We sell to glazing contractors who fit large panes inside buildings and at façades, where no crane can stand.
They need a self-propelled vacuum glass lifter that one person walks behind. We expect to sell 60 a year at a middle price.

1. Carry 800 kg with the pane drawn in close, and 400 kg at full reach.
2. At full reach the pane's face is 2 m ahead of the front wheels. An upright pane's centre must get 4 m above the floor.
3. Grip panes from 1.8 x 1.2 m upward, held up to 80 mm off their centre.
4. Bring any edge of the pane to the top, swing it 40 degrees to each side, and lay it from upright to flat. Panes up to 400 kg must also come flat off trestles 700 mm high.
5. Final placing at 15 mm/s or slower, with 80 mm of sideways correction in all without driving.
6. Without a pane, pass a 1.2 m door opening and fit a goods lift 3.3 m long.
7. Own mass 1,600 kg at most, for the sake of finished floors.
8. On a level floor, do not tip with a fifth more than the rated load. If a front wheel sinks, stay upright. Anything that props the machine must stand a 500 N sideways knock at floor level.
9. Fifteen panes on one charge, with no exhaust or trailing cable. Travel below 5 km/h.
10. If power fails, hold the pane for 20 minutes, and let nothing sink.
11. Comply with EN 13155 for vacuum lifting on building sites, up to the full 800 kg. Expect rain and dust.

The maker is a general machine builder. It has machining, sheet, tube and plate work, welding and painting, and can buy castings, forgings, mouldings, extrusions, gears, heat treatment, hydraulics and electrics.

The designer's answer:

**Keeping the rear wheel on the floor**

The two rated loads are less alike than they look. I put the boom's pivot 1,465 mm above the floor and 1,620 mm behind the front axle. With the boom level and out, the cup faces are 4,150 mm ahead of the pivot, so 2,530 mm ahead of the axle and 2,330 mm ahead of the tyres. There 400 kg pulls with 400 x 2.53 = 1,010 kg m. With the boom in, 800 kg acts at 0.93 m, only 740 kg m. Full reach decides the balance.

Props reaching forward would save ballast, but they would stand where the wall and the sill are. I use counterweight instead: four flame-cut slabs of 147 kg, about 1.5 m behind the axle, worth some 900 kg m. The column's core and the tail are solid steel too. By estimate the rear wheel lifts at 540 kg, 1.35 times the rated load. The price is mass.

Four screw feet on swing-out legs steady the machine sideways only. If a front wheel sinks, its foot takes an estimated 5.6 kN. The front legs are 50 x 50 x 8 tube, clasped by brackets up to 111 mm from the pivot. There 5.6 kN x 669 mm on about 14 cm³ gives 267 MPa, inside S355. A 500 N knock on a foot bends its M20 screw over 144 mm, 151 MPa at the root where mild steel bears 235, and puts 500 x 780 / 50 = 7.8 kN on the 12 mm lock pin, only 34 MPa in double shear.

**Reach that folds into a goods lift**

A vertical mast gives the height but cannot put the pane 2 m ahead of the wheels, so I take a telescopic boom. One moving stage with about 1,100 mm of stroke would just do, but the machine would be some 3.1 m long and would hold the 800 kg pane 0.17 m further out. Two stages of 800 mm bring it to 2.95 m and reach 0.33 m further.

The tubes are S355: 140 x 160, 120 x 120 and 100 x 100, all with 6 mm walls. The middle one is worst off at the outer roller, with the boom out: 3.92 kN x 2.8 m = 11 kN m on 94 cm³ is 117 MPa, and its own parts bring that to about 175 MPa. The inner one takes most from the pane with 800 kg drawn in: 7.85 kN x 1.07 m on 62 cm³ is 135 MPa. With own weight, that case and 400 kg at full reach both come to some 160 to 170 MPa. A steel roller under each mouth carries the next stage, and acetal pads guide its tail.

The lift cylinder has an 80 mm bore. At 150 bar it pushes 75 kN, on a lever of 423 mm with the boom level: 31.9 kN m. The 400 kg pane asks 16.3 and the boom about 10; 800 kg drawn in asks 20, and the boom then about 6. At 55 degrees the lever falls to 305 mm and leaves 23 kN m, but the pane has come closer as well. Each telescope cylinder, 50 mm bore, pushes 1,963 mm² x 15 MPa = 29 kN.

For the last millimetres, each joystick's first step passes only 0.25 l/min. That lifts the rod 0.83 mm/s and the pane 8 mm/s with the boom level, 11 mm/s at 55 degrees. Lowering is a third faster, because the rod side is smaller: about 14 mm/s for an upright pane at 55 degrees.

**Half a turn from one cylinder**

The head tilts 180 degrees. A cylinder pinned straight to it would have no lever left at the ends, so the cylinder drives a rocker, and a curved link carries the motion on to the head. The margin is smallest at the ends of travel. By estimate the linkage gives 2.9 kN m at -120 degrees where 800 kg asks 2.5, and 3.7 at +60 where it asks 3.5. Both need testing, and both are for a pane gripped at its centre. At 80 mm off centre 800 kg asks up to 0.6 more, so the tilt can stall there with the boom right up or right down, and the linkage must gain lever at both ends. With the boom at 30 degrees, where those ends lay the pane flat, it asks only about 0.9.

Two bought slewing rings follow. The swivel's hardest case is a pane hanging flat below the head and gripped 80 mm off centre. At 40 degrees its lever is 355 x sin 40° + 80 x cos 40° = 289 mm, and 7.85 kN makes 2.3 kN m of that, before the frame's own weight. Its worm motor gives 490 N m x 68/13 = 2.56 kN m. That puts 19 kN on the pinion's teeth, so the pinion runs in a bush on each side of them. Rotation must hold 800 kg gripped 80 mm off centre, 630 N m, and has 150 x 90/17 = 790 N m. Both worms lock themselves.

**Holding 800 kg by suction**

A 300 mm cup seals on about 284 mm. At -70 kPa that is 4.43 kN, and with friction of 0.5 it holds 2.2 kN of upright glass. Six cups in two circuits would drop an 800 kg pane if one circuit failed, at 0.85 times its weight. Eight hold 2.26 times together and 1.13 times on one circuit. The inner four cups are one circuit and the outer four the other, each with its own pump, reservoir and check valve.

**Driving, steering and correcting sideways**

One 300 mm drive wheel under the tail is steered by the tiller. Its 1,200 W motor gives about 140 N m after losses, or 930 N of pull. Rolling 2,640 kg at 2% resistance takes 520 N. The machine drives only with the boom in, because with the boom out the rear wheel is so lightly loaded that its brake holds only about a 4% slope. A switch in the outer tube's tail sees a bar welded to the inner stage, which comes near it only when both stages are in; otherwise the drive stays off. The nose slides 50 mm each way on the front axle, pushed by a through-rod cylinder of 22 kN, with the feet just off the floor. The rear wheel stays put, so the machine also turns by up to 1.7 degrees, which the swivel takes out. The axle is hardened, ground and chromed 42CrMo4, because it is both beam and slide.

**Sixty a year**

No die pays at this volume. Plate is laser-cut, tube sawn, pins turned, hardened and ground, and the hood and front cover are 2 mm DC01. Welding pulls plates about, so pin bores are reamed in line afterwards, and the slewing rings' seats carry 2 mm to face off. I buy cylinders, power pack, wheels, drive unit, rings, worm motors, cups and electrics.

**Lines across a boom that grows**

Two sleeved looms pass the pivot. Oil runs through four steel pipes under a trough on the right, which turn back tighter than a hose could and feed a drag chain to the middle stage. Vacuum tubes and motor cables run on to the head as coils, and a two-passage union takes the vacuum through the rotation.

**Building and servicing it**

The weldments are finished and painted first. Then come axle, wheels, kingpin and drive, the units on the floor plate, counterweights and boxes. The boom is pinned on and its stages nested, then the wrist and cup frame follow, and last the lines, legs and hood. Headed pins come out after one end screw; the tilt cylinder's two trunnion pins need a puller. Side pads are shimmed to the tubes as delivered.

**Check against the brief**

- Loads: not shown yet. The lift cylinder has the force for 800 kg in and 400 kg out, but the overload switch cuts lifting at 135 bar and the rated loads ask an estimated 132, so its setting is to be worked out. The tilt's ends are to be tested, and may stall there with 800 kg gripped off centre until the linkage is changed.
- Reach and height: met, 2.33 m, and 4.47 m to an upright pane's centre. With the reach cut to save mass they are 2 m and 4.47 - 0.33 x sin 55° = 4.2 m.
- Panes: met. The cups cover 1,560 x 1,040 mm, so a pane 1.2 m high can be gripped 80 mm off centre in that direction; with both cup rows 10 mm further out it would be only 70. Rotation holds 100 mm.
- Movements: met, with full rotation, 45 degrees of swing each way and 180 of tilt. Swinging 800 kg that hangs flat and off centre has little margin and is to be tested. Trestles at 700 mm are within reach with the boom out and 5 degrees below level: the cups are then at 1,465 + 115 - 595 - 3,555 x sin 5° = 675 mm.
- Placing: met for the sideways correction, 100 mm at the nose. Not shown for the lift: 14 mm/s at worst with an upright pane leaves too little for the flow control's tolerance, and a pane in line with the raised boom does 15. The creep flow must come down; 0.2 l/min would make 11 and 12. The slow speeds of tilt, swivel and rotation are to be tested.
- Door and lift: met with the legs folded, for which the front and rear feet must be wound to heights some 20 mm apart, or their bases touch. The machine is 1,030 mm over the tyres with the nose centred, the cup frame 1,040 mm when turned upright, its top then 1.91 m above the floor with the boom right down, and the length 2.95 m.
- Mass: missed, at about 1,840 kg by estimate. The ballast is the reason. Cutting full reach to the 2 m asked frees 540 x 0.33 = 180 kg m, and some 80 more from the boom, whose own pull changes by 4 kN m over 1.6 m: together 170 kg of slab. That takes new strokes, and a drag chain and lines to suit, which are to be worked out. Will the buyer take the other 70 for the margin against tipping? Without them the rear wheel lifts at about 540 - 70 x 1.5 / 2.2 = 490 kg, where 480 is asked.
- Tipping: met by estimate at 1.35. The sunken wheel, with the legs spread and the feet down, and the 500 N knock are met on paper. With the feet up the wheel isn't: to drive or shift a pane, the legs must be spread and the feet just off the floor, by a gap to be worked out. Even without a gap a sudden load doubles the 5.6 kN on a foot, which makes 534 MPa, and the drop adds to that; so the front legs must be stronger, and their brackets checked for the same blow.
- Charge: to be tested. At about 6 Ah a pane, fifteen take 90 of 120 Ah. Running on batteries, it has neither exhaust nor trailing cable.
- Speed: met, 4 km/h.
- Power failure: the cylinders that carry the load have holding valves and the worms lock; the 20 minutes of vacuum are to be tested.
- EN 13155: missed above 450 kg. The site rule wants each circuit alone to hold twice the load, so heavier upright panes need a safety strap. The machine must bring its own, anchored to the cup frame. How it carries the pane's lower edge in every rotation, passes between the cups and still lets the pane into its frame is to be worked out. Wet glass grips worse than 0.5, and below 0.5 x 2 / 2.26 = 0.44 even both circuits together hold less than twice 800 kg. Tests in the wet must set from what weight to strap, and how much may be lifted at all. The cup frame must also bear twice the load without lasting deformation, which is still to be calculated.
- Rain and dust: to be tested.
- Price: not costed.

Two more weak spots remain. The overload switch reads cylinder pressure, so with the boom high it lets through more than the rated load; its limit must follow the boom's angle and length, which nothing measures yet, and is to be worked out. And the feet do next to nothing against tipping forward, as the front ones stand only 71 mm ahead of the axle.

Not in the model yet, and holding up its release:
- For safety: strap, overload limit, and the feet's gap and stronger front legs for the sunken wheel.
- For the brief: mass, with the buyer's answer on what stays above 1,600 kg; the tilt's levers; and the creep flow.

design.py (build123d, millimetres) builds the pieces and their assembly, and ends with product, the parts list, where each made piece names the folder of its shop programs. Its other words: bodies: what moves as one, the first standing still; joins: how the copies of a body hold; joints: a tree, each at 0 in the pose drawn; stops: copies that meet at the end of a range; loops: pins that close a linkage; couples: gears, screws, belts and cables; rolls: how it runs on the floor; cables: drawn only; order: each copy with the way it comes from, and how far; show: about six seconds of the product at work; along: threaded on before the wire is fixed; in_place: wound, tied or threaded where it sits; carries: the load of its use; yearly: how many are made in a year; spec: the ratings, loads, sizes and flows of such a product; drives: what moves each axis; tools: tool points with their payload. Part 1 of 7:

FILE: design.py
"""Vacuum glass installation lifter, 800 kg size. It faces -y, and its left side is +x."""

import math

from build123d import *


LIFT, TILT, SWIVEL = 34.5, -8.5, 4  # boom above level, head to the boom, frame to the left
FRONT_LEG_ANGLE, REAR_LEG_ANGLE = -32, 27

# Fits and fasteners. Screws without a lock nut are set with medium threadlocker.
PLAY = 0.05  # off a pin that runs in a reamed hole or a bush
LEAD_IN = 1  # chamfer at the mouths of a pin's bore
SHOULDER_R = 0.8  # on hardened pins and the axle
CUT_PLAY = 0.4  # on a cut hole that takes a welded boss
CLEAR = {3: 3.2, 5: 5.5, 6: 6.6, 8: 9, 10: 11, 12: 13, 16: 17, 20: 22}  # ISO 273 clearance holes
PITCH = {3: 0.5, 5: 0.8, 6: 1, 8: 1.25, 10: 1.5, 12: 1.75, 16: 2, 20: 2.5}
WASHER = {6: 1.6, 8: 1.6, 12: 2.5, 16: 3}  # ISO 7089
BUSH_OD = {25: 28, 30: 34, 40: 44, 60: 65}  # ISO 3547 wrapped bushes
SMALL_PIN, MID_PIN, BIG_PIN = 25, 30, 40
CAP_T, CAP_OVER = 4, 13  # pin heads and end washers
BEARING_BORE, BEARING_OD, BEARING_T = 40, 68, 19  # ISO 355 taper roller bearing 32008
CUP_PRESS = 0.04  # off a bearing cup's seat
SEAL_BORE, SEAL_T = 50, 8  # DIN 3760
NUT_THREAD, NUT_T = 35, 8  # DIN 981 KM7
PANEL_HOLE = 22.3  # IEC 60947-5-1
G_QUARTER = 13.16  # ISO 228 G1/4
SENSOR_D, SENSOR_PITCH, SENSOR_L, SENSOR_GAP = 12, 1, 70, 2  # IEC 60947-5-2 proximity switch M12 x 1
SHEET, PLATE, WEB, SIDE_T = 2, 10, 8, 6
SIDES = (1, -1)

# Chassis
HALF = 300
FLOOR_Z, FLOOR_TOP, BUMPER_Z = 140, 150, 130
DRAIN_D, DRAINS = 20, [(-265, 338), (265, 338), (-200, 1180), (0, 1180), (200, 1180)]
NOSE_WINDOW, NOSE_WINDOW_Y, BATTERY_WINDOW = (230, 240, 30), 65, (350, 135, 30)  # they save weight near the front axle
BODY_FRONT, BODY_REAR = 210, 1320
SILL_TOP = 195
BROW_Z, CROWN_Y, CROWN_Z = 390, 1020, 650  # the hood's lower edge: an arc from brow to crown, then level
HOOD_LAP, SKIRT, HOOD_BEVEL, HOOD_LEAD, HOOD_REAR = 22, 32, 50, 16, 1324
HOOD_SCREWS = [(245, 424), (970, 659), (1300, 660)]
HOOD_SLOT_Y, HOOD_SLOT_W, HOOD_TOP = 1080, 120, CROWN_Z + SKIRT + HOOD_BEVEL
WALL_Y, WALL_Z, WALL_PITCH = 1090, 450, 80  # the two screws in each side plate
LOOM_WAY, LOOM_WAYS, LEAD_WAY_D, HOSE_WAY, MOTOR_WAY = (150, 70, 30), [(s * 150, 470) for s in SIDES], 36, (0, 350), (110, 28)  # through the bulkheads
NOSE_HALF, NOSE_FRONT, NOSE_IN, NOSE_T = 170, -100, 150, 15
COVER_LINE = [(NOSE_FRONT, 200), (NOSE_FRONT, 320), (45, 438), (BODY_FRONT - 3, 438)]
COVER_SCREWS = [(s * 135, 215) for s in SIDES]
CHEEK_TOP, RIB_Y, RIB_H = BROW_Z - 5, 368, 65  # one cross rib backs the axle cheeks, the other the leg brackets

# Column and tail
PIVOT_Y, PIVOT_Z = 1600, 1465
LEAN, COLUMN_DEPTH, COLUMN_HALF, COLUMN_TOP_R = 13, 180, 60, 80
COLUMN_IN = COLUMN_HALF - PLATE
COLUMN_WEB, COLUMN_WEB_T = 1255, 170  # a solid bar, whose weight counts against the load
BOSS_D, BOSS_L = 65, 138
TAIL_END, TAIL_LOW, TAIL_TOP = 1830, 360, 550  # tail and slabs are sized for the margin against tipping
TAIL_END_T, BULKHEAD_DOUBLER_T = 90, 20
WEIGHT_T = 130  # two slabs a side, as the torch cuts 200 at most
WEIGHT_OUT = COLUMN_HALF + 2 * WEIGHT_T
WEIGHT_BOLTS = [(1485, 452), (TAIL_END - 42, 452)]
TIE_D = 40

# Front axle and side shift
AXLE_Y, WHEEL_R, TYRE_W, RIM_R = -20, 200, 100, 102  # the axle is set forward for the margin against tipping
TWIN_X = (355, 465)
DISC_T, WHEEL_PCD, SPIGOT_D, DRUM_D = 4, 108, 85, 130
HUB_IN, HUB_OUT, HUB_SEATS, HUB_FLANGE = 335, 490, (364, 459), 18
HUB_WAIST = (TWIN_X[0] + DISC_T / 2 + HUB_FLANGE, TWIN_X[1] - DISC_T / 2 - HUB_FLANGE)
AXLE_D, AXLE_SHOULDER, AXLE_END = 60, 235, 492
SLEEVE_D = 80
SHIFT, RAM_Y, RAM_Z, RAM_ROD, RAM_PITCH = 50, 40, 295, 25, 48
RAM_HALF = NOSE_IN - SHEET  # a shim at each end, chosen to suit the weldment
RAM_PORT_X, RAM_PORT_L, RAM_PORT_ANGLE = 60, 40, 25  # the ports look toward the hoses' way
YOKE_T, YOKE_R = 20, 45

# Steering and tiller
STEER_Y, DRIVE_R, DRIVE_W = 1690, 150, 125
DRIVE_TOP, FLANGE_T, FLANGE_D, FLANGE_PCD = 322, 15, 150, 120
HOUSING_D, HOUSING_LOW, HOUSING_TOP = 85, 348, 556
SEAL_SLEEVE_L = 12
KING_SEATS = (377, HOUSING_TOP - SEAL_SLEEVE_L - BEARING_T)
STEER_HUB, STEER_HUB_Z, STEER_HUB_H, KING_END_D = 55, 570, 50, 30
STOP_D, STEER_STOP_D, STEER_STOP_H = 16, 25, 36
STEER_STOPS = [(s * 41, -STEER_HUB / 2 - WEB - STEER_STOP_D / 2) for s in SIDES]
TILLER_Y, TILLER_Z, TILLER_FOLD = 1735, 720, 60
TILLER_W, TILLER_H, TILLER_WALL = 50, 30, 3
GAS_BASE, GAS_ARM, GAS_EYE_W = (1725, 602), 70, 16  # the gas spring's lower pin, and the place of its upper pin along the crank
GAS_TUBE, GAS_BORE, GAS_ROD, GAS_STROKE, GAS_BARREL, GAS_OPEN = 15, 13, 6, 60, 100, 180
TILLER_SENSOR_R = 36  # it sees the crank's tail from 5 to 55 degrees
CRANK_ANGLE, CRANK_L, CRANK_TAIL, SHAFT_ANGLE, SHAFT_L = 45, 128, 46, 79, 440
TILLER_MITRE = (SHAFT_ANGLE - CRANK_ANGLE) / 2

# Legs
LEG, LEG_WALL, LEG_TAIL, LEG_TIP = 50, 5, 29, 30
FRONT_LEG_WALL, FRONT_LEG_R, FRONT_LEG_TAIL = 8, 12, 50  # EN 10210; a front foot takes 5.6 kN if its wheel sinks
LEGS = {"front": (410, 322, FRONT_LEG_ANGLE, 780), "rear": (340, 400, REAR_LEG_ANGLE, 680)}  # pivot x, y, angle, pivot to foot
LOCK_R, LOCK_D = 50, 12
LEG_PLATE, LEG_BRACKET_Z = 20, FLOOR_TOP + LEG + 1
LEG_MID = (FLOOR_TOP + LEG_BRACKET_Z) / 2
FOOT_NUT_D, FOOT_NUT_L, FOOT_TOP, FOOT_LIFT = 32, 62, 258, 98

# Equipment boxes
BOX_Y, BOX_Z, BOX_L, BOX_H, BOX_DEPTH = 1467, 885, 266, 280, 168
CABLE_WAY, CABLE_WAY_AT = (110, 90, 25), (85, 50)
PORT_AT, EARTH_AT, INLET_CUT = (120, -60), (120, -105), (27.5, 32, 2)  # aerial or IEC 60320 C14 inlet, and the earth stud
STRIP_W, STRIP_T = 20, 6
LID_SCREWS = [(s * (BOX_L / 2 - SHEET - STRIP_W / 2), z) for s in SIDES for z in (-125, 0, 125)]
BOX_SCREWS = [(0, s * 95) for s in SIDES]
CONTROL_X, STICKS, STOP_BUTTON_Y, CONTROL_PITCH = 105, (-72, -12, 48), -70, 44
DIALS = [(x, s * 50) for s in SIDES for x in (78, 133)]
RECEIVER_AT = (88, -106)  # on the left box's bottom
SLEWING_AT, SLEWING_SCREWS = (110, 30), [(a * 25, b * 35) for a in SIDES for b in SIDES]  # the slewing driver on the right box's front wall
PANEL_T, UPPER_Z, LOWER_Z = 8, 20, -62
BOARD_L, BOARD_W, BOARD_T, STANDOFF, TERMINAL_X, TERMINAL_Y = 190, 160, 1.6, 10, 87, 72
BOARD_HOLES = [(x, s * 75) for x in (-90, 0, 90) for s in SIDES] + [(s * 90, 9) for s in SIDES]
CONTROLLER_HOLES = [(s * 70, 0) for s in SIDES]
SMALL_UNIT_HOLES = [(s * 55, 0) for s in SIDES]

# Under the hood
BATTERY, BATTERY_Y, CLAMP_Y, CLAMP_T = (410, 175, 220), (482, 668), (380, 770), 6
FUSE_STUDS, FUSE_H = (45, 80), 30
FOOT_T, POLE_X, VALVES, CONTROLLER_STUDS = 4, 170, (-75, -25, 25, 75), (-45, -15, 15, 45)
VALVE_INLET = 140
TANK_AT, TANK_FEET = [(s * 145, 295) for s in SIDES], [(s * 115, 0) for s in SIDES]
GRIP_PORT = (0, -15, 15)  # on the cups' side of a release valve
PUMP_AT, PUMP_FEET = [(-125, 880), (-235, 880)], [(0, s * 95) for s in SIDES]
CHARGER_AT, CHARGER_FEET = (-175, 1090), [(s * 95, 0) for s in SIDES]
PACK_AT, PACK_FEET = (178, 975), [(a * 75, b * 172) for a in SIDES for b in SIDES]

# Lift cylinder
LIFT_BASE, LUG_U = (1055, 230), 425
LIFT_RANGE = (-14, 55)  # at each end a limit switch stops it over 20 mm before the piston seats, so the load always stands on oil
LIFT_BORE, LIFT_ROD, LIFT_TUBE, LIFT_STROKE, LIFT_BARREL, LIFT_OPEN = 80, 40, 90, 520, 1020, 1637
LIFT_LIMITS = (410, 850)  # the two switches along the barrel
LIFT_GLAND, LIFT_EYE_W, KEEL_T, LUG_BOSS_D, LUG_BOSS_L = 60, 60, 20, 55, 39

# Boom: u runs along it from the pivot and v is square to it, with both stages out
BOOM_WALL, STROKE, GAP = 6, 800, 4
OUTER_W, OUTER_H, OUTER_V, OUTER_TAIL, OUTER_MOUTH = 140, 160, 165, -135, 1395
MIDDLE, STAGE_V, MIDDLE_TAIL, MIDDLE_MOUTH = 120, 175, 690, 2325
INNER, INNER_TAIL, INNER_END = 100, 1590, 3235
TARGET, TARGET_OUT, TARGET_IN = 20, 73, 22  # a bar in the inner stage's tail, which the boom switch sees only with both stages in
TARGET_V = STAGE_V - INNER / 2 + BOOM_WALL + TARGET / 2
OUTER_RAKE, MIDDLE_RAKE = 27, 32  # the mouths are cut back to clear the rollers
CHEEK_T, DOUBLER_D = 12, 120
ROLLER_D = 50
OUTER_ROLLER = (1350, STAGE_V - (MIDDLE + ROLLER_D) / 2)
MIDDLE_ROLLER = (2282, STAGE_V - (INNER + ROLLER_D) / 2)
PAD_D, PAD_PEG, PAD_PLAY, PAD_U, SHIM_T = 36, 20, 0.2, 35, 1  # shims set the play to the tubes as delivered
TOP_PAD_D, TOP_PAD_PEG, TOP_PAD_U = 24, 12, (20, 55, 90, 125)
COVER_U = 1265
PAD_COVER_SCREWS = [(u, s * 33) for u in (-45, 0, 45) for s in SIDES]
GUIDE_SCREW = (2302, 158)
RAM_V, RAM_W, ANCHOR_U, EYE_V = 290, 33, 380, 378
BRACKET_U, BRACKET_T = 2225, 15
TELE_BORE, TELE_ROD, TELE_TUBE, TELE_BARREL, TELE_BLOCK, TELE_REACH, EYE_NECK = 50, 30, 60, 900, 64, 945, 60
TELE_SCREWS = [(a * 20, b * 20) for a in SIDES for b in SIDES]
TELE_PIPE, TELE_PIPE_D, TELE_VALVE_U = (26, 26), 10, BRACKET_U - TELE_BARREL / 2  # pipes lead from both ends to a valve block behind the reach of the tilt cylinder
TELE_VALVE_L, TELE_VALVE_TOP, TELE_INLET, TELE_PORTS = 70, 66, 50, (20, 52)  # each line has a port in the block's top and one in its end, this far from the boom's middle
PIPE_D, PIPE_WALL, PIPE_R, PIPE_GRIP, LINK_PIPE_LEGS = 8, 1, 20, 14, (30, 45)  # steel pipes make the turns that are too tight for a hose; ISO 8434-1 8L couplings
STUD_L, STUD_SEAT, UNION_L = 12, 11, 52
FEED_U, FEED_TAIL, FEED_LEG, FEED_V, FEED_PITCH = 1145, 330, 30, 120, 26  # four pipes run under the trough and turn back round its end
FEED_LINES = [FEED_PITCH * (k - 1.5) for k in range(4)]
FEED_CLAMPS, BOOM_RIBS, BOOM_RIB = (420, 1040), (800, 1100, 1285), 12
LOOM_D, LOOM_AT, LOOM_TIES = 30, (25, 57), (1600, 1880, 2140)  # the left loom beside its cylinder
DUCT_U, DUCT_L, DUCT_V, DUCT_H, DUCT_DEPTH, DUCT_EXIT = 680, 940, 170, 72, 54, 860
TROUGH_W, CHAIN_W, CHAIN_H, CHAIN_PITCH, CHAIN_AT = 115, 76, 38, 50, (2215, 290, 132)
UPPER_LINKS, BEND_LINKS, LOWER_LINKS = 26, 8, 1
OPEN_LINKS = (15, 16)  # the telescope's hoses leave through the underside of these links, which never reach the bend
CHAIN_DROP = CHAIN_AT[1] - (DUCT_V - DUCT_H / 2 + SHEET)  # from the moving end to the trough's floor
CHAIN_SCREWS = [(35, s * 22) for s in SIDES]
DUCT_SCREWS = [(a * (DUCT_L / 2 - 18), b * 23) for a in (1, 0, -1) for b in SIDES]
FEED_CLAMP_H = DUCT_V - DUCT_H / 2 - FEED_V

# Nose and tilt linkage, from the tilt pin
TILT_U, TILT_V = 3555, 115
ROCKER_AT, TRUNNION_AT, LINK_AT = (-218, 37), (-435, 278), (35, 110)
PUSH_AT = (BRACKET_U + TELE_REACH - TILT_U, RAM_V - TILT_V)
ROCKER_L, LINK_L, LINK_BOW, LINK_W, LINK_T = 245, 315, 60, 66, 15
LINK_IN, ROCKER_IN, HUB_D, HUB_L = 10, 26, 50, 98
LINK_ARC = ((0, 0), (LINK_L / 2, LINK_BOW), (LINK_L, 0))
NOSE_LOW, HEAD_LOW = -40, -85
TILT_RANGE = (-120, 60)
TILT_BORE, TILT_ROD, TILT_TUBE, TILT_STROKE, TILT_CLOSED, TILT_BARREL, TILT_GLAND = 90, 30, 100, 315, 87, 405, 25
TILT_PORTS = (35 - TILT_BARREL, -80)
TRUNNION_DEPTH, TRUNNION_PRESS = 28, 0.04  # the trunnion pins in the barrel's block
TRUNNION_COVER_D, TRUNNION_PCD = 80, 62

# Wrist
SWIVEL_RANGE = (-45, 45)
SWIVEL_N, DECK_H, DECK_T, DECK_R, DECK_REAR = 240, -5, 15, 150, -155
SEAT_CUT = 2  # faced off the rings' four seats after welding
SEAT_T = DECK_T - SEAT_CUT
MODULE, RING_TEETH, PINION_TEETH, PINION_W, BACKLASH = 3, 90, 17, 32, 0.15  # rotation
SWIVEL_MODULE, SWIVEL_TEETH, SWIVEL_PINION_TEETH, SWIVEL_PINION_W, SWIVEL_SHIFT = 4, 68, 13, 50, 0.4
CENTRES, SWIVEL_CENTRES = MODULE * (RING_TEETH + PINION_TEETH) / 2, SWIVEL_MODULE * ((SWIVEL_TEETH + SWIVEL_PINION_TEETH) / 2 + SWIVEL_SHIFT)
RING_H, RING_STEP, RING_BORE, RACE_D, INNER_PCD, OUTER_PCD, RING_SINK = 40, 5, 120, 190, 150, 225, 11
SWIVEL_H, SWIVEL_RING_BORE, SWIVEL_RACE_D, SWIVEL_INNER_PCD, SWIVEL_OUTER_PCD = 55, 155, 210, 180, 235
SWIVEL_PINION_ANGLE, TURN_PINION_ANGLE = 239, 248
GUARD_R, PINION_GUARD_R, GUARD_GAP = 143, 34, 1
GUARD_H, SWIVEL_GUARD_H, GEARBOX_GUARD_L = RING_H - SEAT_CUT - 2, SWIVEL_H - SEAT_CUT - 2, 110
DECK_SEAT_R, ROTOR_SEAT_R, GEAR_SEAT_R = SWIVEL_RACE_D / 2 + 3, RACE_D / 2 + 3, GUARD_R + 5
FIXTURE_D, DECK_FIXTURE_PCD = CLEAR[6], 260  # holes that hold the weldments on the mill
KNUCKLE_FIXTURE, FRAME_FIXTURE = [(160, s * 70) for s in SIDES], [(a * 120, b * 115) for a in SIDES for b in SIDES]
SHROUD_D, SHROUD_L, PINION_COVER_X = 48, 32, 139
SHELF_Z, PINION_HOLE, POST_D, POST_WALL, POST_RIM, SHELF_POSTS = 90, 60, 45, 4, 28, [(-84, 46), (-84, -46), (34, -76)]
DECK_JOURNAL, SHELF_JOURNAL = MID_PIN, BIG_PIN  # the swivel pinion runs in a bush on each side of its teeth
PILOT_L, DOWEL_D, DOWEL_L = 3, 8, 20  # dowels in the rings, and seats for the posts and the turn gearbox, fix the gears' centre distance
SWIVEL_NECK = SHELF_Z + DECK_T - SWIVEL_H + 1
LIMIT_R = 42  # the swivel's two limit switches, inside its ring
SWIVEL_CASE, SWIVEL_CASE_H, SWIVEL_BORE = 130, 100, 35  # the worm gearboxes
TURN_CASE, TURN_CASE_H, TURN_BORE = 90, 70, 25
MOTOR_X, MOTOR_L = 80, 125
KEYS, KEY_START = {TURN_BORE: (8, 7, 56, 4), SWIVEL_BORE: (10, 8, 80, 5)}, 7  # DIN 6885: width, height, length, depth in the shaft
SWIVEL_T, ROTOR_X, ROTOR_Z = 20, 196, 35
ROTOR_CORNER = (-115, -202)
UNION_TOP, UNION_PCD, UNION_PITCH, DRIVER_R, DRIVER_ANGLE, DRIVER_T = 84, 84, 44, 80, 55, 6

# Cup frame
FRAME_PLATE_T, RAIL_W, RAIL_DEPTH, FRAME_WALL, BAR_WALL, RAIL_Y = 10, 50, 60, 4, 3, 155
FRAME_Z = RING_H + FRAME_PLATE_T + RAIL_DEPTH / 2
RUNG_X, RUNG_HOLES = (-450, -160, 160, 450), (-60, -20, 20, 60)
CUP_D, CUP_PITCH, CUP_Y, CUP_PORT, CUP_H, CUSHION_T, CUP_GAP = 300, 420, 370, 70, 45, 10, 9
CUPS = [((i - 1.5) * CUP_PITCH, s * CUP_Y) for s in SIDES for i in range(4)]
BANJO_H, BANJO_Z, BANJO_STUD, BANJO_BORE = 28, 18, 9, 6  # the cup valve's eye, the height of its outlet, and its hollow screw
BAR, BAR_END, SOCKET, EXTENSION_L, EXTENSION_BOLT = 50, 465, 60, 300, 520
BAR_HOLE, BAR_HOLES = 12, (CUP_Y - 60, CUP_Y + 60)  # across the bars, to each side of a cup
CLAMP_SLEEVE_D, CUP_SLEEVE_D, SLEEVE_PLAY = 16, 22, 0.5
BAR_DRAW = (SOCKET - 2 * FRAME_WALL - BAR) / 2  # bolt and sleeve clamp an end bar's front wall to the socket's
EXTENSION_Y = RAIL_Y + 1  # and an extension's outer wall to the rail's
BAR_X = 1.5 * CUP_PITCH
CUP_Z = FRAME_Z + BAR / 2 + CUP_GAP

# Pins: the length between head and end washer
GRIP = {"boom": OUTER_W + 2 * (CHEEK_T + PLATE), "lug": OUTER_W + 2 * CHEEK_T, "keel": LIFT_EYE_W + 2 + 2 * KEEL_T, "nose": INNER + 2 * CHEEK_T,
        "outer": OUTER_W + 2 * PLATE, "middle": MIDDLE + 2 * CHEEK_T, "knee": 2 * (ROCKER_IN + CHEEK_T), "leg": LEG_BRACKET_Z - FLOOR_TOP + 2 * LEG_PLATE}


# Geometry

def polar(r, angle, about=(0, 0)):
    return about[0] + r * math.cos(math.radians(angle)), about[1] + r * math.sin(math.radians(angle))


def circle_of(d, count, start=0):
    return [polar(d / 2, start + 360 * k / count) for k in range(count)]


def shifted(points, *origins):
    return [(x + a, y + b) for a, b in origins for x, y in points]


def case_screws(case):
    return [(a * (case / 2 - 10), b * (case / 2 - 10)) for a in SIDES for b in SIDES]


def key_seat(bore):
    """The middle of a keyseat's floor."""
    _, _, long, deep = KEYS[bore]
    return bore / 2 - deep, 0, KEY_START + long / 2


def heading(a, b):
    return math.degrees(math.atan2(b[1] - a[1], b[0] - a[0]))


def column_edge(z, side, extra=0):
    """The point at height z on the column's front (-1) or rear (1) edge."""
    return PIVOT_Y - (PIVOT_Z - z) * math.tan(math.radians(LEAN)) + side * COLUMN_DEPTH / 2 / math.cos(math.radians(LEAN)) + extra, z


def lug(lift):
    return polar(LUG_U, 180 - lift, (PIVOT_Y, PIVOT_Z))


def link_pin(tilt):
    return polar(math.hypot(*LINK_AT), heading((0, 0), LINK_AT) + tilt)


def knee(tilt):
    """Where rocker, link and tilt rod meet."""
    span = math.dist(ROCKER_AT, link_pin(tilt))
    return polar(ROCKER_L, heading(ROCKER_AT, link_pin(tilt)) + math.degrees(math.acos((ROCKER_L**2 + span**2 - LINK_L**2) / (2 * ROCKER_L * span))), ROCKER_AT)


def chain_pins():
    """The drag chain's pins with the boom out: back from the moving end, round the bend, and forward along the trough."""
    turn = 180 / BEND_LINKS
    rise = CHAIN_PITCH / math.sin(math.radians(turn / 2)) - CHAIN_DROP
    slope = math.degrees(math.asin(rise / (UPPER_LINKS * CHAIN_PITCH)))
    pins = [(0, CHAIN_H / 2)]
    for angle in [180 - slope] * UPPER_LINKS + [180 + turn * (k + 0.5) for k in range(BEND_LINKS)] + [0] * LOWER_LINKS:
        pins.append(polar(CHAIN_PITCH, angle, pins[-1]))
    return pins


LEG_PIVOTS = [leg[:2] for leg in LEGS.values()]
LEG_LOCKS = [polar(LOCK_R, a, leg[:2]) for leg in LEGS.values() for a in (leg[2], 90)]  # spread and folded
LEG_STOPS = [polar((LEG + STOP_D) / 2, leg[2] - 90, polar(along, leg[2], leg[:2])) for leg, along in zip(LEGS.values(), (90, 22))]
LEG_EAR = [(HALF, 225), (469, 247, 22), (492, 286, 22), (395, 455, 20), (HALF, 475)]
TILLER_STOPS = [polar((TILLER_H + STOP_D) / 2, a - 90, polar(along, a, (TILLER_Y, TILLER_Z))) for along, a in ((-38, CRANK_ANGLE), (38, CRANK_ANGLE - TILLER_FOLD))]
TILLER_SENSOR = polar(-TILLER_SENSOR_R, CRANK_ANGLE - TILLER_FOLD / 2, (TILLER_Y, TILLER_Z))
GAS_TOP = polar(GAS_ARM, CRANK_ANGLE, (TILLER_Y, TILLER_Z))
WALL_SCREWS = [(WALL_Y + s * WALL_PITCH / 2, WALL_Z) for s in SIDES]
UNIT_SCREWS = shifted(TANK_FEET, *TANK_AT) + shifted(PUMP_FEET, *PUMP_AT) + shifted(CHARGER_FEET, CHARGER_AT) + shifted(PACK_FEET, PACK_AT)
SWIVEL_PINION_AT, TURN_PINION_AT = polar(SWIVEL_CENTRES, SWIVEL_PINION_ANGLE), polar(CENTRES, TURN_PINION_ANGLE)
INNER_BOLTS, OUTER_BOLTS = circle_of(INNER_PCD, 8), circle_of(OUTER_PCD, 8, 22.5)
DECK_BOLTS, KNUCKLE_BOLTS, DECK_DOWELS = circle_of(SWIVEL_INNER_PCD, 8), circle_of(SWIVEL_OUTER_PCD, 8, 22.5), circle_of(SWIVEL_INNER_PCD, 2, 67.5)
RING_DOWELS, SWIVEL_LIMITS, DECK_POSTS = circle_of(INNER_PCD, 2, 67.5), circle_of(2 * LIMIT_R, 2), shifted(SHELF_POSTS, SWIVEL_PINION_AT)
RAM_SCREWS = shifted(TELE_SCREWS, (0, RAM_W), (0, -RAM_W))
TELE_TOPS = [(-TELE_BARREL / 2, TELE_VALVE_TOP, w - RAM_W) for w in TELE_PORTS]
TELE_INLETS = [(-(TELE_BARREL + TELE_VALVE_L) / 2, TELE_INLET, w - RAM_W) for w in TELE_PORTS]
CHAIN_PINS = chain_pins()
ANCHOR_SCREWS = shifted(CHAIN_SCREWS, (CHAIN_PINS[-1][0], 0))
TRUNNION_SCREWS = circle_of(TRUNNION_PCD, 6)


# Sketches

def contour(*corners):
    """An outline, anticlockwise. (x, y) is a corner; (x, y, r) an arc about that centre, hollow if r is negative."""
    rounds = [(*c, 0)[:3] for c in corners]
    ways = [heading(a, b) - math.degrees(math.asin((b[2] - a[2]) / math.dist(a[:2], b[:2]))) for a, b in zip(rounds, rounds[1:] + rounds[:1])]
    with BuildSketch() as sketch:
        with BuildLine():
            for k, (a, b) in enumerate(zip(rounds, rounds[1:] + rounds[:1])):
                if a[2]:
                    TangentArc(polar(a[2], ways[k - 1] - 90, a), polar(a[2], ways[k] - 90, a), tangent=polar(1, ways[k - 1]))
                Line(polar(a[2], ways[k] - 90, a), polar(b[2], ways[k] - 90, b))
        make_face()
    return sketch.sketch


def both_sides(*corners):
    """An outline from its half at +x."""
    return contour(*corners, *[(-c[0], *c[1:]) for c in reversed(corners)])


def folded(points, t, side):
    """The section of a sheet whose inner face follows the points, bent at a radius of one thickness."""
    with BuildSketch() as sketch:
        with BuildLine():
            FilletPolyline(*points, radius=t)
            offset(amount=t, side=side)
        make_face()
    return sketch.sketch


def box_section(w, h, wall, corner=None):
    """Hollow section across the x axis, w along y and h along z. Its corners are those of EN 10219 unless a radius is given."""
    corner = corner or 2 * wall
    with BuildSketch(Plane.YZ) as sketch:
        RectangleRounded(w, h, corner)
        RectangleRounded(w - 2 * wall, h - 2 * wall, corner - wall, mode=Mode.SUBTRACT)
    return sketch.sketch


def half_section(*points):
    """A profile of (radius, z), to revolve about z."""
    with BuildSketch(Plane.XZ) as sketch:
        Polygon(*points, align=None)
    return sketch.sketch


def gear_outline(module, teeth, shift=0):
    """Involute teeth, 20 degrees, with a tooth on +x."""
    pitch = module * teeth / 2
    base, root, tip = pitch * math.cos(math.radians(20)), pitch - (1.25 - shift) * module, pitch + (1 + shift) * module
    thick = module * (math.pi / 2 + 2 * shift * math.tan(math.radians(20))) - BACKLASH
    involute = lambda r: math.tan(math.acos(base / r)) - math.acos(base / r)
    half = lambda r: math.degrees(thick / (2 * pitch) + involute(pitch) - involute(r))
    low = max(base, root)
    radii = [low + (tip - low) * f for f in (0, 0.1, 0.3, 0.6, 1)]
    edges = []
    for a in (360 * k / teeth for k in range(teeth)):
        for s in SIDES:
            edges.append(Edge.make_spline([Vector(*polar(r, a + s * half(r))) for r in radii]))
            if low > root:
                edges.append(Edge.make_line(polar(root, a + s * half(low)), polar(low, a + s * half(low))))
        edges.append(Edge.make_three_point_arc(polar(tip, a - half(tip)), polar(tip, a), polar(tip, a + half(tip))))
        edges.append(Edge.make_three_point_arc(polar(root, a + half(low)), polar(root, a + 180 / teeth), polar(root, a + 360 / teeth - half(low))))
    return Face(Wire(edges))


# Features, added to the part that is being built

X, Y, Z = Vector(1, 0, 0), Vector(0, 1, 0), Vector(0, 0, 1)
CUT = Mode.SUBTRACT


def holes(d, points, plane=Plane.XY):
    with Locations(*[plane.location * Pos(*p) for p in points]):
        Hole(d / 2)


def pin_bores(d, points, t):
    r = d / 2
    with Locations(*points):
        add(Solid.revolve(half_section((0, 0), (r + LEAD_IN, 0), (r, LEAD_IN), (r, t - LEAD_IN), (r + LEAD_IN, t), (0, t)).face(), 360, Axis.Z), mode=CUT)


def rings(*places):
    """The round edges at these (radius, z)."""
    return [e for e in edges().filter_by(GeomType.CIRCLE) if any(math.dist((e.radius, e.arc_center.Z), place) < 0.01 for place in places)]


def block(xs, ys, zs, r=0, mode=Mode.ADD):
    """A box between the given limits, its upright edges rounded to r."""
    solid = Solid.make_box(xs[1] - xs[0], ys[1] - ys[0], zs[1] - zs[0], Plane((xs[0], ys[0], zs[0])))
    add(solid.fillet(r, solid.edges().filter_by(Axis.Z)) if r else solid, mode=mode)


def rod(d, start, way, length, mode=Mode.ADD):
    add(Solid.make_cylinder(d / 2, length, Plane(start, z_dir=way)), mode=mode)


def hexagon(flats, z, high):
    add(Solid.extrude(Pos(0, 0, z) * contour(*circle_of(flats / math.cos(math.pi / 6), 6)).face(), Z * high))


def tapped(m, mouth, way, depth):
    """A blind thread, with its core hole drilled four pitches deeper."""
    core, deep = m - PITCH[m], depth + 4 * PITCH[m]
    rod(m, mouth, way, depth, CUT)
    rod(core, mouth, way, deep, CUT)
    add(Solid.make_cone(core / 2, 0, 0.3 * core, Plane(Vector(mouth) + way * deep, z_dir=way)), mode=CUT)


def clamp_holes(centre, to_head):
    """Across a tube: the bolt's hole in one wall, and its sleeve's in the other."""
    rod(CLEAR[10], centre, to_head, SOCKET, CUT)
    rod(CLAMP_SLEEVE_D + SLEEVE_PLAY, centre, -to_head, SOCKET, CUT)


def bearing_bore(low, low_seat, top_seat, top):
    """The bore for a pair of taper roller bearings, from the top down."""
    r = (BEARING_OD - CUP_PRESS) / 2
    return [(r + 1, top), (r, top - 1), (r, top_seat), (r - 3.5, top_seat), (r - 3.5, low_seat), (r, low_seat), (r, low + 1), (r + 1, low)]


def pad_seats(size):
    """A pad on each side of a stage's tail, and one below."""
    r = size / 2
    return [*[Plane((PAD_U, 0, s * r), z_dir=s * Z) for s in SIDES], Plane((PAD_U, -r, 0), z_dir=-Y)]


def top_pad_seats(size):
    """Two rows on top of a stage's tail, which bear close to the next tube's side walls."""
    return [Plane((u, size / 2, s * ((size - TOP_PAD_D) / 2 - 2 * BOOM_WALL)), z_dir=Y) for u in TOP_PAD_U for s in SIDES]


def box_end():
    half = BOX_L / 2 - SHEET
    return contour((BOX_DEPTH, -half), (BOX_DEPTH, half), (SHEET + 3, half - 3, 3), (SHEET + 3, 3 - half, 3))


def hood_slot(over=0):
    half = HOOD_SLOT_W / 2 + over
    return contour((0, HOOD_SLOT_Y, half), (half, HOOD_REAR), (-half, HOOD_REAR))


# Shapes that several pieces share

def washer(d, bore, t):
    with BuildPart() as part:
        with BuildSketch():
            Circle(d / 2)
        extrude(amount=t)
        holes(bore, [(0, 0)])
    return part.part


def round_bar(d, length):
    with BuildPart() as part:
        with BuildSketch():
            Circle(d / 2)
        extrude(amount=length / 2, both=True)
    return part.part


def bearing_tube(d, seat, length, seat_length, bore):  # a bush seat at each end
    with BuildPart() as part:
        r, h = d / 2, length / 2
        half = [(r, h - 1), (r - 1, h), (seat / 2 + 0.5, h), (seat / 2, h - 0.5), (seat / 2, h - seat_length), (bore / 2, h - seat_length)]
        revolve(half_section(*half, *[(x, -z) for x, z in reversed(half)]))
    return part.part


def bearing_housing(d, low, low_seat, top_seat, top):
    with BuildPart() as part:
        revolve(half_section((d / 2 - 1, low), (d / 2, low + 1), (d / 2, top - 1), (d / 2 - 1, top), *bearing_bore(low, low_seat, top_seat, top)))
    return part.part


def headed_pin(d, grip):
    with BuildPart() as part:
        r, head, h = (d - PLAY) / 2, (d + CAP_OVER) / 2, grip / 2
        revolve(half_section((0, -h - CAP_T), (head - 1, -h - CAP_T), (head, 1 - h - CAP_T), (head, -h), (r, -h), (r, h - 1), (r - 1, h), (0, h)))
        fillet(rings((r, -h)), SHOULDER_R)
        tapped(10, (0, 0, h), -Z, 20)
    return part.part


def leg_tube(reach, section, tail):
    with BuildPart() as part:
        extrude(section, reach + LEG_TIP, both=True)
        split(bisect_by=Plane.YZ.offset(-tail))
        holes(SMALL_PIN, [(0, 0)])
        holes(CLEAR[LOCK_D], [(LOCK_R, 0)])
        holes(FOOT_NUT_D, [(reach, 0)])
    return part.part


def pegged_pad(d, hole, gap):  # the next tube keeps it in its hole
    with BuildPart() as part:
        peg, r, h = hole / 2 + 0.04, d / 2, gap - PAD_PLAY
        revolve(half_section((0, 1 - BOOM_WALL), (peg - 0.5, 1 - BOOM_WALL), (peg, 1.5 - BOOM_WALL), (peg, 0), (r, 0), (r, h - 1), (r - 1, h), (0, h)))
    return part.part


def pinion_shaft(teeth, face, neck_d, neck, bore, length, journal=0):  # its shoulder lies against the gearbox at z = 0
    with BuildPart() as part:
        r, shoulder = (bore - 0.03) / 2, neck_d / 2
        wide, high, long, _ = KEYS[bore]
        revolve(half_section((0, -neck), (shoulder, -neck), (shoulder, -0.5), (shoulder - 0.5, 0), (r, 0), (r, length - 1), (r - 1, length), (0, length)))
        extrude(Pos(0, 0, -neck) * teeth, face, -Z)  # the hob's tip rounds the roots
        stub, root = (journal - PLAY) / 2, -neck - face
        if journal:
            revolve(Pos(0, 0, root) * half_section((0, -DECK_T), (stub - 1, -DECK_T), (stub, 1 - DECK_T), (stub, 0), (0, 0)))
        fillet(rings((r, 0), (shoulder, -neck), (stub, root)), SHOULDER_R)
        with BuildSketch(Plane(key_seat(bore), x_dir=Y, z_dir=X)):
            SlotOverall(long, wide, rotation=90)
        extrude(amount=high, mode=CUT)
        tapped(10, (0, 0, length), -Z, 20)
    return part.part


def guard_strip(centres, high):  # one strip round ring and pinion
    with BuildPart() as part:
        with BuildSketch():
            add(contour((0, 0, GUARD_R + SHEET), (centres, 0, PINION_GUARD_R + SHEET)))
            add(contour((0, 0, GUARD_R), (centres, 0, PINION_GUARD_R)), mode=CUT)
            add(contour((0, 0), polar(2 * GUARD_R, 180 - GUARD_GAP), polar(2 * GUARD_R, 180 + GUARD_GAP)), mode=CUT)
        extrude(amount=high, dir=Z)
    return part.part


def u_pipe(first, span, last):  # EN 10305-4 tube; its two legs run back along x from the bends
    with BuildPart() as part:
        half = span / 2
        with BuildLine() as path:
            Line((-first, -half), (0, -half))
            JernArc((0, -half), (1, 0), PIPE_R, 90)
            if half > PIPE_R:
                Line((PIPE_R, PIPE_R - half), (PIPE_R, half - PIPE_R))
            JernArc((PIPE_R, half - PIPE_R), (0, 1), PIPE_R, 90)
            Line((0, half), (-last, half))
        with BuildSketch(Plane((-first, -half, 0), z_dir=X)):
            Circle(PIPE_D / 2)
            Circle(PIPE_D / 2 - PIPE_WALL, mode=CUT)
        sweep(path=path.line)
    return part.part


# Chassis

def make_floor():
    with BuildPart() as part:
        extrude(both_sides((NOSE_HALF, NOSE_FRONT + PLATE), (NOSE_HALF, BODY_FRONT), (HALF, BODY_FRONT), (HALF, BODY_REAR), (75, BODY_REAR), (75, 1400)), FLOOR_TOP - FLOOR_Z, Z)
        with BuildSketch():
            with Locations((0, NOSE_WINDOW_Y)):
                RectangleRounded(*NOSE_WINDOW)
            with Locations(*[(0, y) for y in BATTERY_Y]):
                RectangleRounded(*BATTERY_WINDOW)
        extrude(amount=FLOOR_TOP - FLOOR_Z, mode=CUT)
        holes(DRAIN_D, DRAINS)
        holes(8, UNIT_SCREWS + [(0, y) for y in CLAMP_Y])  # M8
    return part.part


def make_side_plate():
    with BuildPart() as part:
        top = CROWN_Z + HOOD_LAP
        with BuildSketch():
            with BuildLine():
                Polyline((BODY_FRONT, BROW_Z + HOOD_LAP), (BODY_FRONT, FLOOR_TOP), (BODY_REAR, FLOOR_TOP), (BODY_REAR, SILL_TOP), column_edge(SILL_TOP, -1), column_edge(top, -1), (CROWN_Y, top))
                TangentArc((CROWN_Y, top), (BODY_FRONT, BROW_Z + HOOD_LAP), tangent=(-1, 0))
            make_face()
        extrude(amount=SIDE_T, dir=Z)
        holes(6, HOOD_SCREWS)  # M6
        holes(CLEAR[8], WALL_SCREWS)
    return part.part


def make_front_bulkhead():
    with BuildPart() as part:
        extrude(both_sides((HALF - SIDE_T, FLOOR_TOP), (HALF - SIDE_T, BROW_Z + HOOD_LAP)), PLATE, Z)
        holes(LEAD_WAY_D, [HOSE_WAY])  # hoses to the shift ram
    return part.part


def make_cross_rib():
    with BuildPart() as part:
        extrude(both_sides((HALF - SIDE_T, 0), (HALF - SIDE_T, RIB_H)), WEB, Z)
    return part.part


def make_rear_bulkhead():
    with BuildPart() as part:
        extrude(both_sides((HALF - SIDE_T, 0), (HALF - SIDE_T, 545), (HALF - SIDE_T - 46, 588)), WEB, Z)
        with BuildSketch():
            with Locations(*LOOM_WAYS):
                RectangleRounded(*LOOM_WAY)
        extrude(amount=WEB, mode=CUT)
        holes(LEAD_WAY_D, [MOTOR_WAY])  # the drive motor's cable
    return part.part


def make_bulkhead_doubler():  # stiffens the bulkhead between column and side plates, and its weight counts against the load
    with BuildPart() as part:
        extrude(both_sides((HALF - 40, 185, 20), (HALF - 40, 400, 20)), BULKHEAD_DOUBLER_T, Z)
    return part.part


def make_keel():  # carries the lift cylinder
    with BuildPart() as part:
        setback = -WEB / math.cos(math.radians(LEAN))
        extrude(contour((795, FLOOR_TOP), column_edge(FLOOR_TOP, -1, setback), column_edge(300, -1, setback), (*LIFT_BASE, 50), (795, FLOOR_TOP + 30)), KEEL_T, Z)
        pin_bores(MID_PIN, [LIFT_BASE], KEEL_T)
    return part.part


def make_axle_cheek():
    with BuildPart() as part:
        front, top = NOSE_FRONT + PLATE, COVER_LINE[-1][1]
        extrude(contour((front, FLOOR_TOP), (BODY_FRONT, FLOOR_TOP), (BODY_FRONT, CHEEK_TOP), (190, CHEEK_TOP), (190, top), (150, top), (90, RAM_Z + 30), (-20, RAM_Z + 30), (front, 250)), NOSE_T, Z)
        holes(SLEEVE_D + CUT_PLAY, [(AXLE_Y, WHEEL_R)])
        with BuildSketch():
            with Locations((RAM_Y, RAM_Z + 20)):
                SlotCenterToCenter(40, RAM_ROD + 2, rotation=90)
        extrude(amount=NOSE_T, mode=CUT)
        holes(CLEAR[8], [(RAM_Y + s * RAM_PITCH / 2, RAM_Z) for s in SIDES])
    return part.part


def make_bumper():
    with BuildPart() as part:
        extrude(both_sides((NOSE_HALF, BUMPER_Z), (NOSE_HALF, 235), (45, 235), (45, 180)), PLATE, Z)
        holes(6, COVER_SCREWS)  # M6
    return part.part


def make_axle_sleeve():
    return bearing_tube(SLEEVE_D, BUSH_OD[AXLE_D], 2 * NOSE_HALF, 40, 62)


def make_column_side():
    with BuildPart() as part:
        low, high = TAIL_LOW + PLATE, TAIL_TOP - PLATE
        extrude(contour(column_edge(FLOOR_TOP, -1), column_edge(FLOOR_TOP, 1), column_edge(low, 1), (TAIL_END, low), (TAIL_END, high), column_edge(high, 1),
                        column_edge(PIVOT_Z - 80, 1), (PIVOT_Y, PIVOT_Z, COLUMN_TOP_R), column_edge(PIVOT_Z - 40, -1)), PLATE, Z)
        holes(BOSS_D + CUT_PLAY, [(PIVOT_Y, PIVOT_Z)])
        holes(TIE_D + CUT_PLAY, WEIGHT_BOLTS)
        holes(8, shifted(BOX_SCREWS, (BOX_Y, BOX_Z)))  # M8
    return part.part


def make_column_web():
    with BuildPart() as part:
        with BuildSketch():
            Rectangle(2 * COLUMN_IN, COLUMN_WEB_T)
        extrude(amount=-COLUMN_WEB)
    return part.part


def make_pivot_boss():
    return bearing_tube(BOSS_D, BUSH_OD[BIG_PIN], BOSS_L, 40, 41)


def make_tail_top():
    with BuildPart() as part:
        extrude(both_sides((COLUMN_HALF, column_edge(TAIL_TOP, 1)[0] - STEER_Y), (COLUMN_HALF, TAIL_END - STEER_Y)), PLATE, Z)
        holes(HOUSING_D + CUT_PLAY, [(0, 0)])
    return part.part


def make_steering_stop():
    return round_bar(STEER_STOP_D, STEER_STOP_H)


def make_tail_bottom():
    with BuildPart() as part:
        extrude(both_sides((COLUMN_HALF, column_edge(TAIL_LOW + PLATE, 1)[0] - STEER_Y), (COLUMN_HALF, TAIL_END - STEER_Y)), PLATE, Z)
        holes(HOUSING_D + CUT_PLAY, [(0, 0)])
    return part.part


def make_tail_end():
    with BuildPart() as part:
        block((-COLUMN_IN, COLUMN_IN), (-TAIL_END_T / 2, TAIL_END_T / 2), (TAIL_LOW + PLATE, TAIL_TOP - PLATE))
        holes(TIE_D + 2, shifted(WEIGHT_BOLTS[1:], (TAIL_END_T / 2 - TAIL_END, 0)), Plane.YZ)
    return part.part


def make_tail_core():  # counterweight that fills the tail between column and steering housing
    with BuildPart() as part:
        low, high, rear = TAIL_LOW + PLATE + 2, TAIL_TOP - PLATE - 2, STEER_Y - HOUSING_D / 2 - 4
        extrude(contour(column_edge(low, 1), (rear, low), (rear, high), column_edge(high, 1)), 2 * COLUMN_IN, Z)
        holes(TIE_D + 2, WEIGHT_BOLTS[:1])
    return part.part


def make_weight_tie():  # welded in its chamfers and dressed flush
    with BuildPart() as part:
        r = TIE_D / 2
        revolve(half_section((0, -COLUMN_HALF), (r - 3, -COLUMN_HALF), (r, 3 - COLUMN_HALF), (r, COLUMN_HALF - 3), (r - 3, COLUMN_HALF), (0, COLUMN_HALF)))
        for s in SIDES:
            tapped(20, (0, 0, s * COLUMN_HALF), -s * Z, 40)
    return part.part


def make_steering_housing():
    return bearing_housing(HOUSING_D, HOUSING_LOW, *KING_SEATS, HOUSING_TOP)


def make_leg_bracket():  # one above the legs and one below
    with BuildPart() as part:
        extrude(contour(*LEG_EAR), LEG_PLATE, Z)
        pin_bores(SMALL_PIN, LEG_PIVOTS, LEG_PLATE)
        holes(CLEAR[LOCK_D], LEG_LOCKS)
        holes(STOP_D + 0.25, LEG_STOPS)
    return part.part


def make_leg_web():  # joins the two brackets from the side plate to the front leg's stop
    with BuildPart() as part:
        end = LEG_STOPS[0][0] - STOP_D / 2
        extrude(contour((HALF, FLOOR_TOP), (end, FLOOR_TOP), (end, LEG_BRACKET_Z), (HALF, LEG_BRACKET_Z)), PLATE, Z)
    return part.part


def make_counterweight():
    with BuildPart() as part:
        heel, arch = (1430, SILL_TOP + 5), (1600, TAIL_LOW)
        with BuildSketch():
            with BuildLine():
                Polyline(arch, (TAIL_END, TAIL_LOW), (TAIL_END, TAIL_TOP), column_edge(TAIL_TOP, -1, 4), column_edge(heel[1], -1, 4), heel)
                RadiusArc(heel, arch, 230)
            make_face()
        extrude(amount=WEIGHT_T, dir=Z)
        holes(CLEAR[20], WEIGHT_BOLTS)
    return part.part


def make_weight_washer():
    return washer(50, CLEAR[20], CAP_T)


def make_leg_stop():
    return round_bar(STOP_D, GRIP["leg"])


def make_battery_stop():
    with BuildPart() as part:
        length, wide, pitch = BATTERY[0] + CUT_PLAY, BATTERY[1] + CUT_PLAY, BATTERY_Y[1] - BATTERY_Y[0]
        with BuildSketch():
            with Locations((BATTERY[0] / 2 - 10, 0)):
                RectangleRounded(60, 390, 6)
            with GridLocations(0, pitch, 1, 2):
                Rectangle(length, wide, mode=CUT)
        extrude(amount=WEB)
    return part.part


def make_battery_clamp():
    with BuildPart() as part:
        with BuildSketch():
            with Locations((0, sum(CLAMP_Y) / 2)):
                RectangleRounded(40, CLAMP_Y[1] - CLAMP_Y[0] + 28, 6)
        extrude(amount=CLAMP_T)
        holes(CLEAR[8], [(0, y) for y in CLAMP_Y])
    return part.part


# Hood and front cover

def make_hood_top():
    with BuildPart() as part:
        crown, rise = (CROWN_Y - HOOD_LEAD, HOOD_TOP), CROWN_Z - BROW_Z
        radius = ((CROWN_Y - BODY_FRONT) ** 2 + rise**2) / (2 * rise)
        with BuildSketch(Plane.YZ):
            with BuildLine():
                Line((HOOD_REAR, crown[1]), crown)
                JernArc(crown, (-1, 0), radius, math.degrees(math.asin((crown[0] - BODY_FRONT) / (radius + SHEET))))
                offset(amount=SHEET, side=Side.RIGHT)
            make_face()
        extrude(amount=HALF - HOOD_BEVEL, both=True)
        extrude(hood_slot(), HOOD_TOP + 10, Z, mode=CUT)
    return part.part


def make_hood_bevel_left():  # a rolled strip that leans in at 45 degrees
    with BuildPart() as part:
        brow, crown = Vector(HALF, BODY_FRONT, BROW_Z + SKIRT), Vector(HALF, CROWN_Y, CROWN_Z + SKIRT)
        across = Vector(-HOOD_BEVEL, -HOOD_LEAD, HOOD_BEVEL).normalized()
        section = Plane(crown - across * 300, z_dir=across)
        start, joint, end = (p.project_to_plane(section) for p in (crown + Y * 400, crown, brow))
        edges = Edge.make_line(start, joint), Edge.make_tangent_arc(joint, joint - start, end)
        band = Solid.make_box(HOOD_BEVEL, HOOD_REAR - BODY_FRONT - 0.8, 1000, Plane((HALF - HOOD_BEVEL, BODY_FRONT + 0.8, 0)))
        skin = Shell([(Face.extrude(edge, across * 1000) & band).face() for edge in edges])
        add(Solid.thicken(skin, math.copysign(SHEET, skin.faces()[0].normal_at().Z)))
    return part.part


def make_hood_bevel_right():
    with BuildPart() as part:
        add(make_hood_bevel_left().mirror(Plane.YZ))
    return part.part


def make_hood_skirt():
    with BuildPart() as part:
        with BuildSketch():
            with BuildLine():
                Polyline((CROWN_Y, CROWN_Z), (HOOD_REAR, CROWN_Z), (HOOD_REAR, CROWN_Z + SKIRT), (CROWN_Y, CROWN_Z + SKIRT))
                for up in (0, SKIRT):
                    TangentArc((CROWN_Y, CROWN_Z + up), (BODY_FRONT, BROW_Z + up), tangent=(-1, 0))
                Line((BODY_FRONT, BROW_Z), (BODY_FRONT, BROW_Z + SKIRT))
            make_face()
        extrude(amount=SHEET, dir=Z)
        holes(CLEAR[6], HOOD_SCREWS)
    return part.part


def make_hood_front():
    with BuildPart() as part:
        extrude(both_sides((HALF + SHEET, BROW_Z), (HALF + SHEET, BROW_Z + SKIRT + 1), (HALF - HOOD_BEVEL, BROW_Z + SKIRT + HOOD_BEVEL + 14)), SHEET, Z)
    return part.part


def make_front_cover():
    with BuildPart() as part:
        extrude(folded(COVER_LINE, SHEET, Side.LEFT), NOSE_HALF, both=True)
        for x, z in COVER_SCREWS:
            rod(CLEAR[6], (NOSE_FRONT, z, x), -X, SHEET, CUT)
    return part.part

def make_cover_side():
    with BuildPart() as part:
        low, notch = WHEEL_R + SLEEVE_D / 2 + 5, RAM_ROD / 2 + 4
        extrude(contour(COVER_LINE[0], (AXLE_Y - 55, COVER_LINE[0][1]), (AXLE_Y - 35, low), (RAM_Y - notch, low), (RAM_Y, RAM_Z, -notch), (RAM_Y + notch, low), (COVER_LINE[-1][0], low), *COVER_LINE[:0:-1]), SHEET, Z)
    return part.part


# Front axle

def make_axle():
    with BuildPart() as part:
        r, seal, seat, thread = (AXLE_D - PLAY) / 2, (SEAL_BORE - PLAY) / 2, BEARING_BORE / 2, NUT_THREAD / 2
        shoulder, end = HUB_SEATS[0] - BEARING_T, HUB_SEATS[1] + BEARING_T - 3
        half = [(r, AXLE_SHOULDER - 1), (r - 1, AXLE_SHOULDER), (seal, AXLE_SHOULDER), (seal, shoulder - 1), (seal - 1, shoulder), (seat, shoulder), (seat, end - 1), (seat - 1, end),
                (thread, end), (thread, AXLE_END - 1), (thread - 1, AXLE_END), (0, AXLE_END)]
        revolve(half_section(*half, *[(x, -z) for x, z in reversed(half)]))
        fillet(rings(*[(x, s * z) for x, z in ((seal, AXLE_SHOULDER), (seat, shoulder)) for s in SIDES]), SHOULDER_R)
    return part.part


def make_shift_yoke():
    with BuildPart() as part:
        ram = (RAM_Y - AXLE_Y, RAM_Z - WHEEL_R)
        extrude(contour((0, 0, YOKE_R), (*ram, 25)), YOKE_T, Z)
        pin_bores(SEAL_BORE, [(0, 0)], YOKE_T)
        holes(CLEAR[10], [ram])
        rod(8, (0, 0, YOKE_T / 2), -X, YOKE_R, CUT)  # M8 set screw
    return part.part


def make_ram_shim():  # drops over the shift ram's rod
    with BuildPart() as part:
        slot = RAM_ROD / 2 + 1
        extrude(contour((-34, -25), (-slot, -25), (0, 0, -slot), (slot, -25), (34, -25), (30, 36, 4), (-30, 36, 4)), SHEET, Z)
        holes(CLEAR[8], circle_of(RAM_PITCH, 2))
    return part.part


def make_wheel_hub():
    with BuildPart() as part:
        spigot, drum, bore = (SPIGOT_D - 0.2) / 2, DRUM_D / 2, BEARING_OD / 2
        near, far = TWIN_X[0] + DISC_T / 2, TWIN_X[1] - DISC_T / 2
        waist = [(drum, HUB_WAIST[0]), *[(SPIGOT_D / 2, z) for z in HUB_WAIST], (drum, HUB_WAIST[1])]
        revolve(half_section((bore + 1, HUB_IN), (spigot - 1, HUB_IN), (spigot, HUB_IN + 1), (spigot, near), (drum - 1, near), (drum, near + 1), *waist, (drum, far - 1), (drum - 1, far), (spigot, far),
                             (spigot, HUB_OUT - 1), (spigot - 1, HUB_OUT), *bearing_bore(HUB_IN, *HUB_SEATS, HUB_OUT)[:-1]))
        holes(10, circle_of(WHEEL_PCD, 5), Plane.XY.offset(far))  # M10
    return part.part


# Steering and tiller

def make_kingpin():
    with BuildPart() as part:
        seal, seat, thread, end = SEAL_BORE / 2, BEARING_BORE / 2, NUT_THREAD / 2, (KING_END_D - PLAY) / 2
        shoulder, step, top = KING_SEATS[0] - BEARING_T, HOUSING_TOP - 3, STEER_HUB_Z + STEER_HUB_H
        revolve(half_section((0, DRIVE_TOP), (seal - 3, DRIVE_TOP), (seal, DRIVE_TOP + 3), (seal, shoulder - 1), (seal - 1, shoulder), (seat, shoulder), (seat, step - 1), (seat - 1, step), (thread, step),
                             (thread, STEER_HUB_Z - 1), (thread - 1, STEER_HUB_Z), (end, STEER_HUB_Z), (end, top - 1), (end - 1, top), (0, top)))
        holes(10, [(0, STEER_HUB_Z + STEER_HUB_H / 2)], Plane.XZ)
    return part.part


def make_seal_sleeve():  # the upper seal runs on it
    with BuildPart() as part:
        r, bore = SEAL_BORE / 2, (BEARING_BORE + 0.1) / 2
        revolve(half_section((bore, 0), (r, 0), (r, SEAL_SLEEVE_L - 1), (r - 1, SEAL_SLEEVE_L), (bore + 0.5, SEAL_SLEEVE_L), (bore, SEAL_SLEEVE_L - 0.5)))
    return part.part


def make_kingpin_flange():
    with BuildPart() as part:
        with BuildSketch():
            Circle(FLANGE_D / 2)
        extrude(amount=FLANGE_T)
        holes(SEAL_BORE + CUT_PLAY, [(0, 0)])
        holes(CLEAR[10], circle_of(FLANGE_PCD, 6))
    return part.part
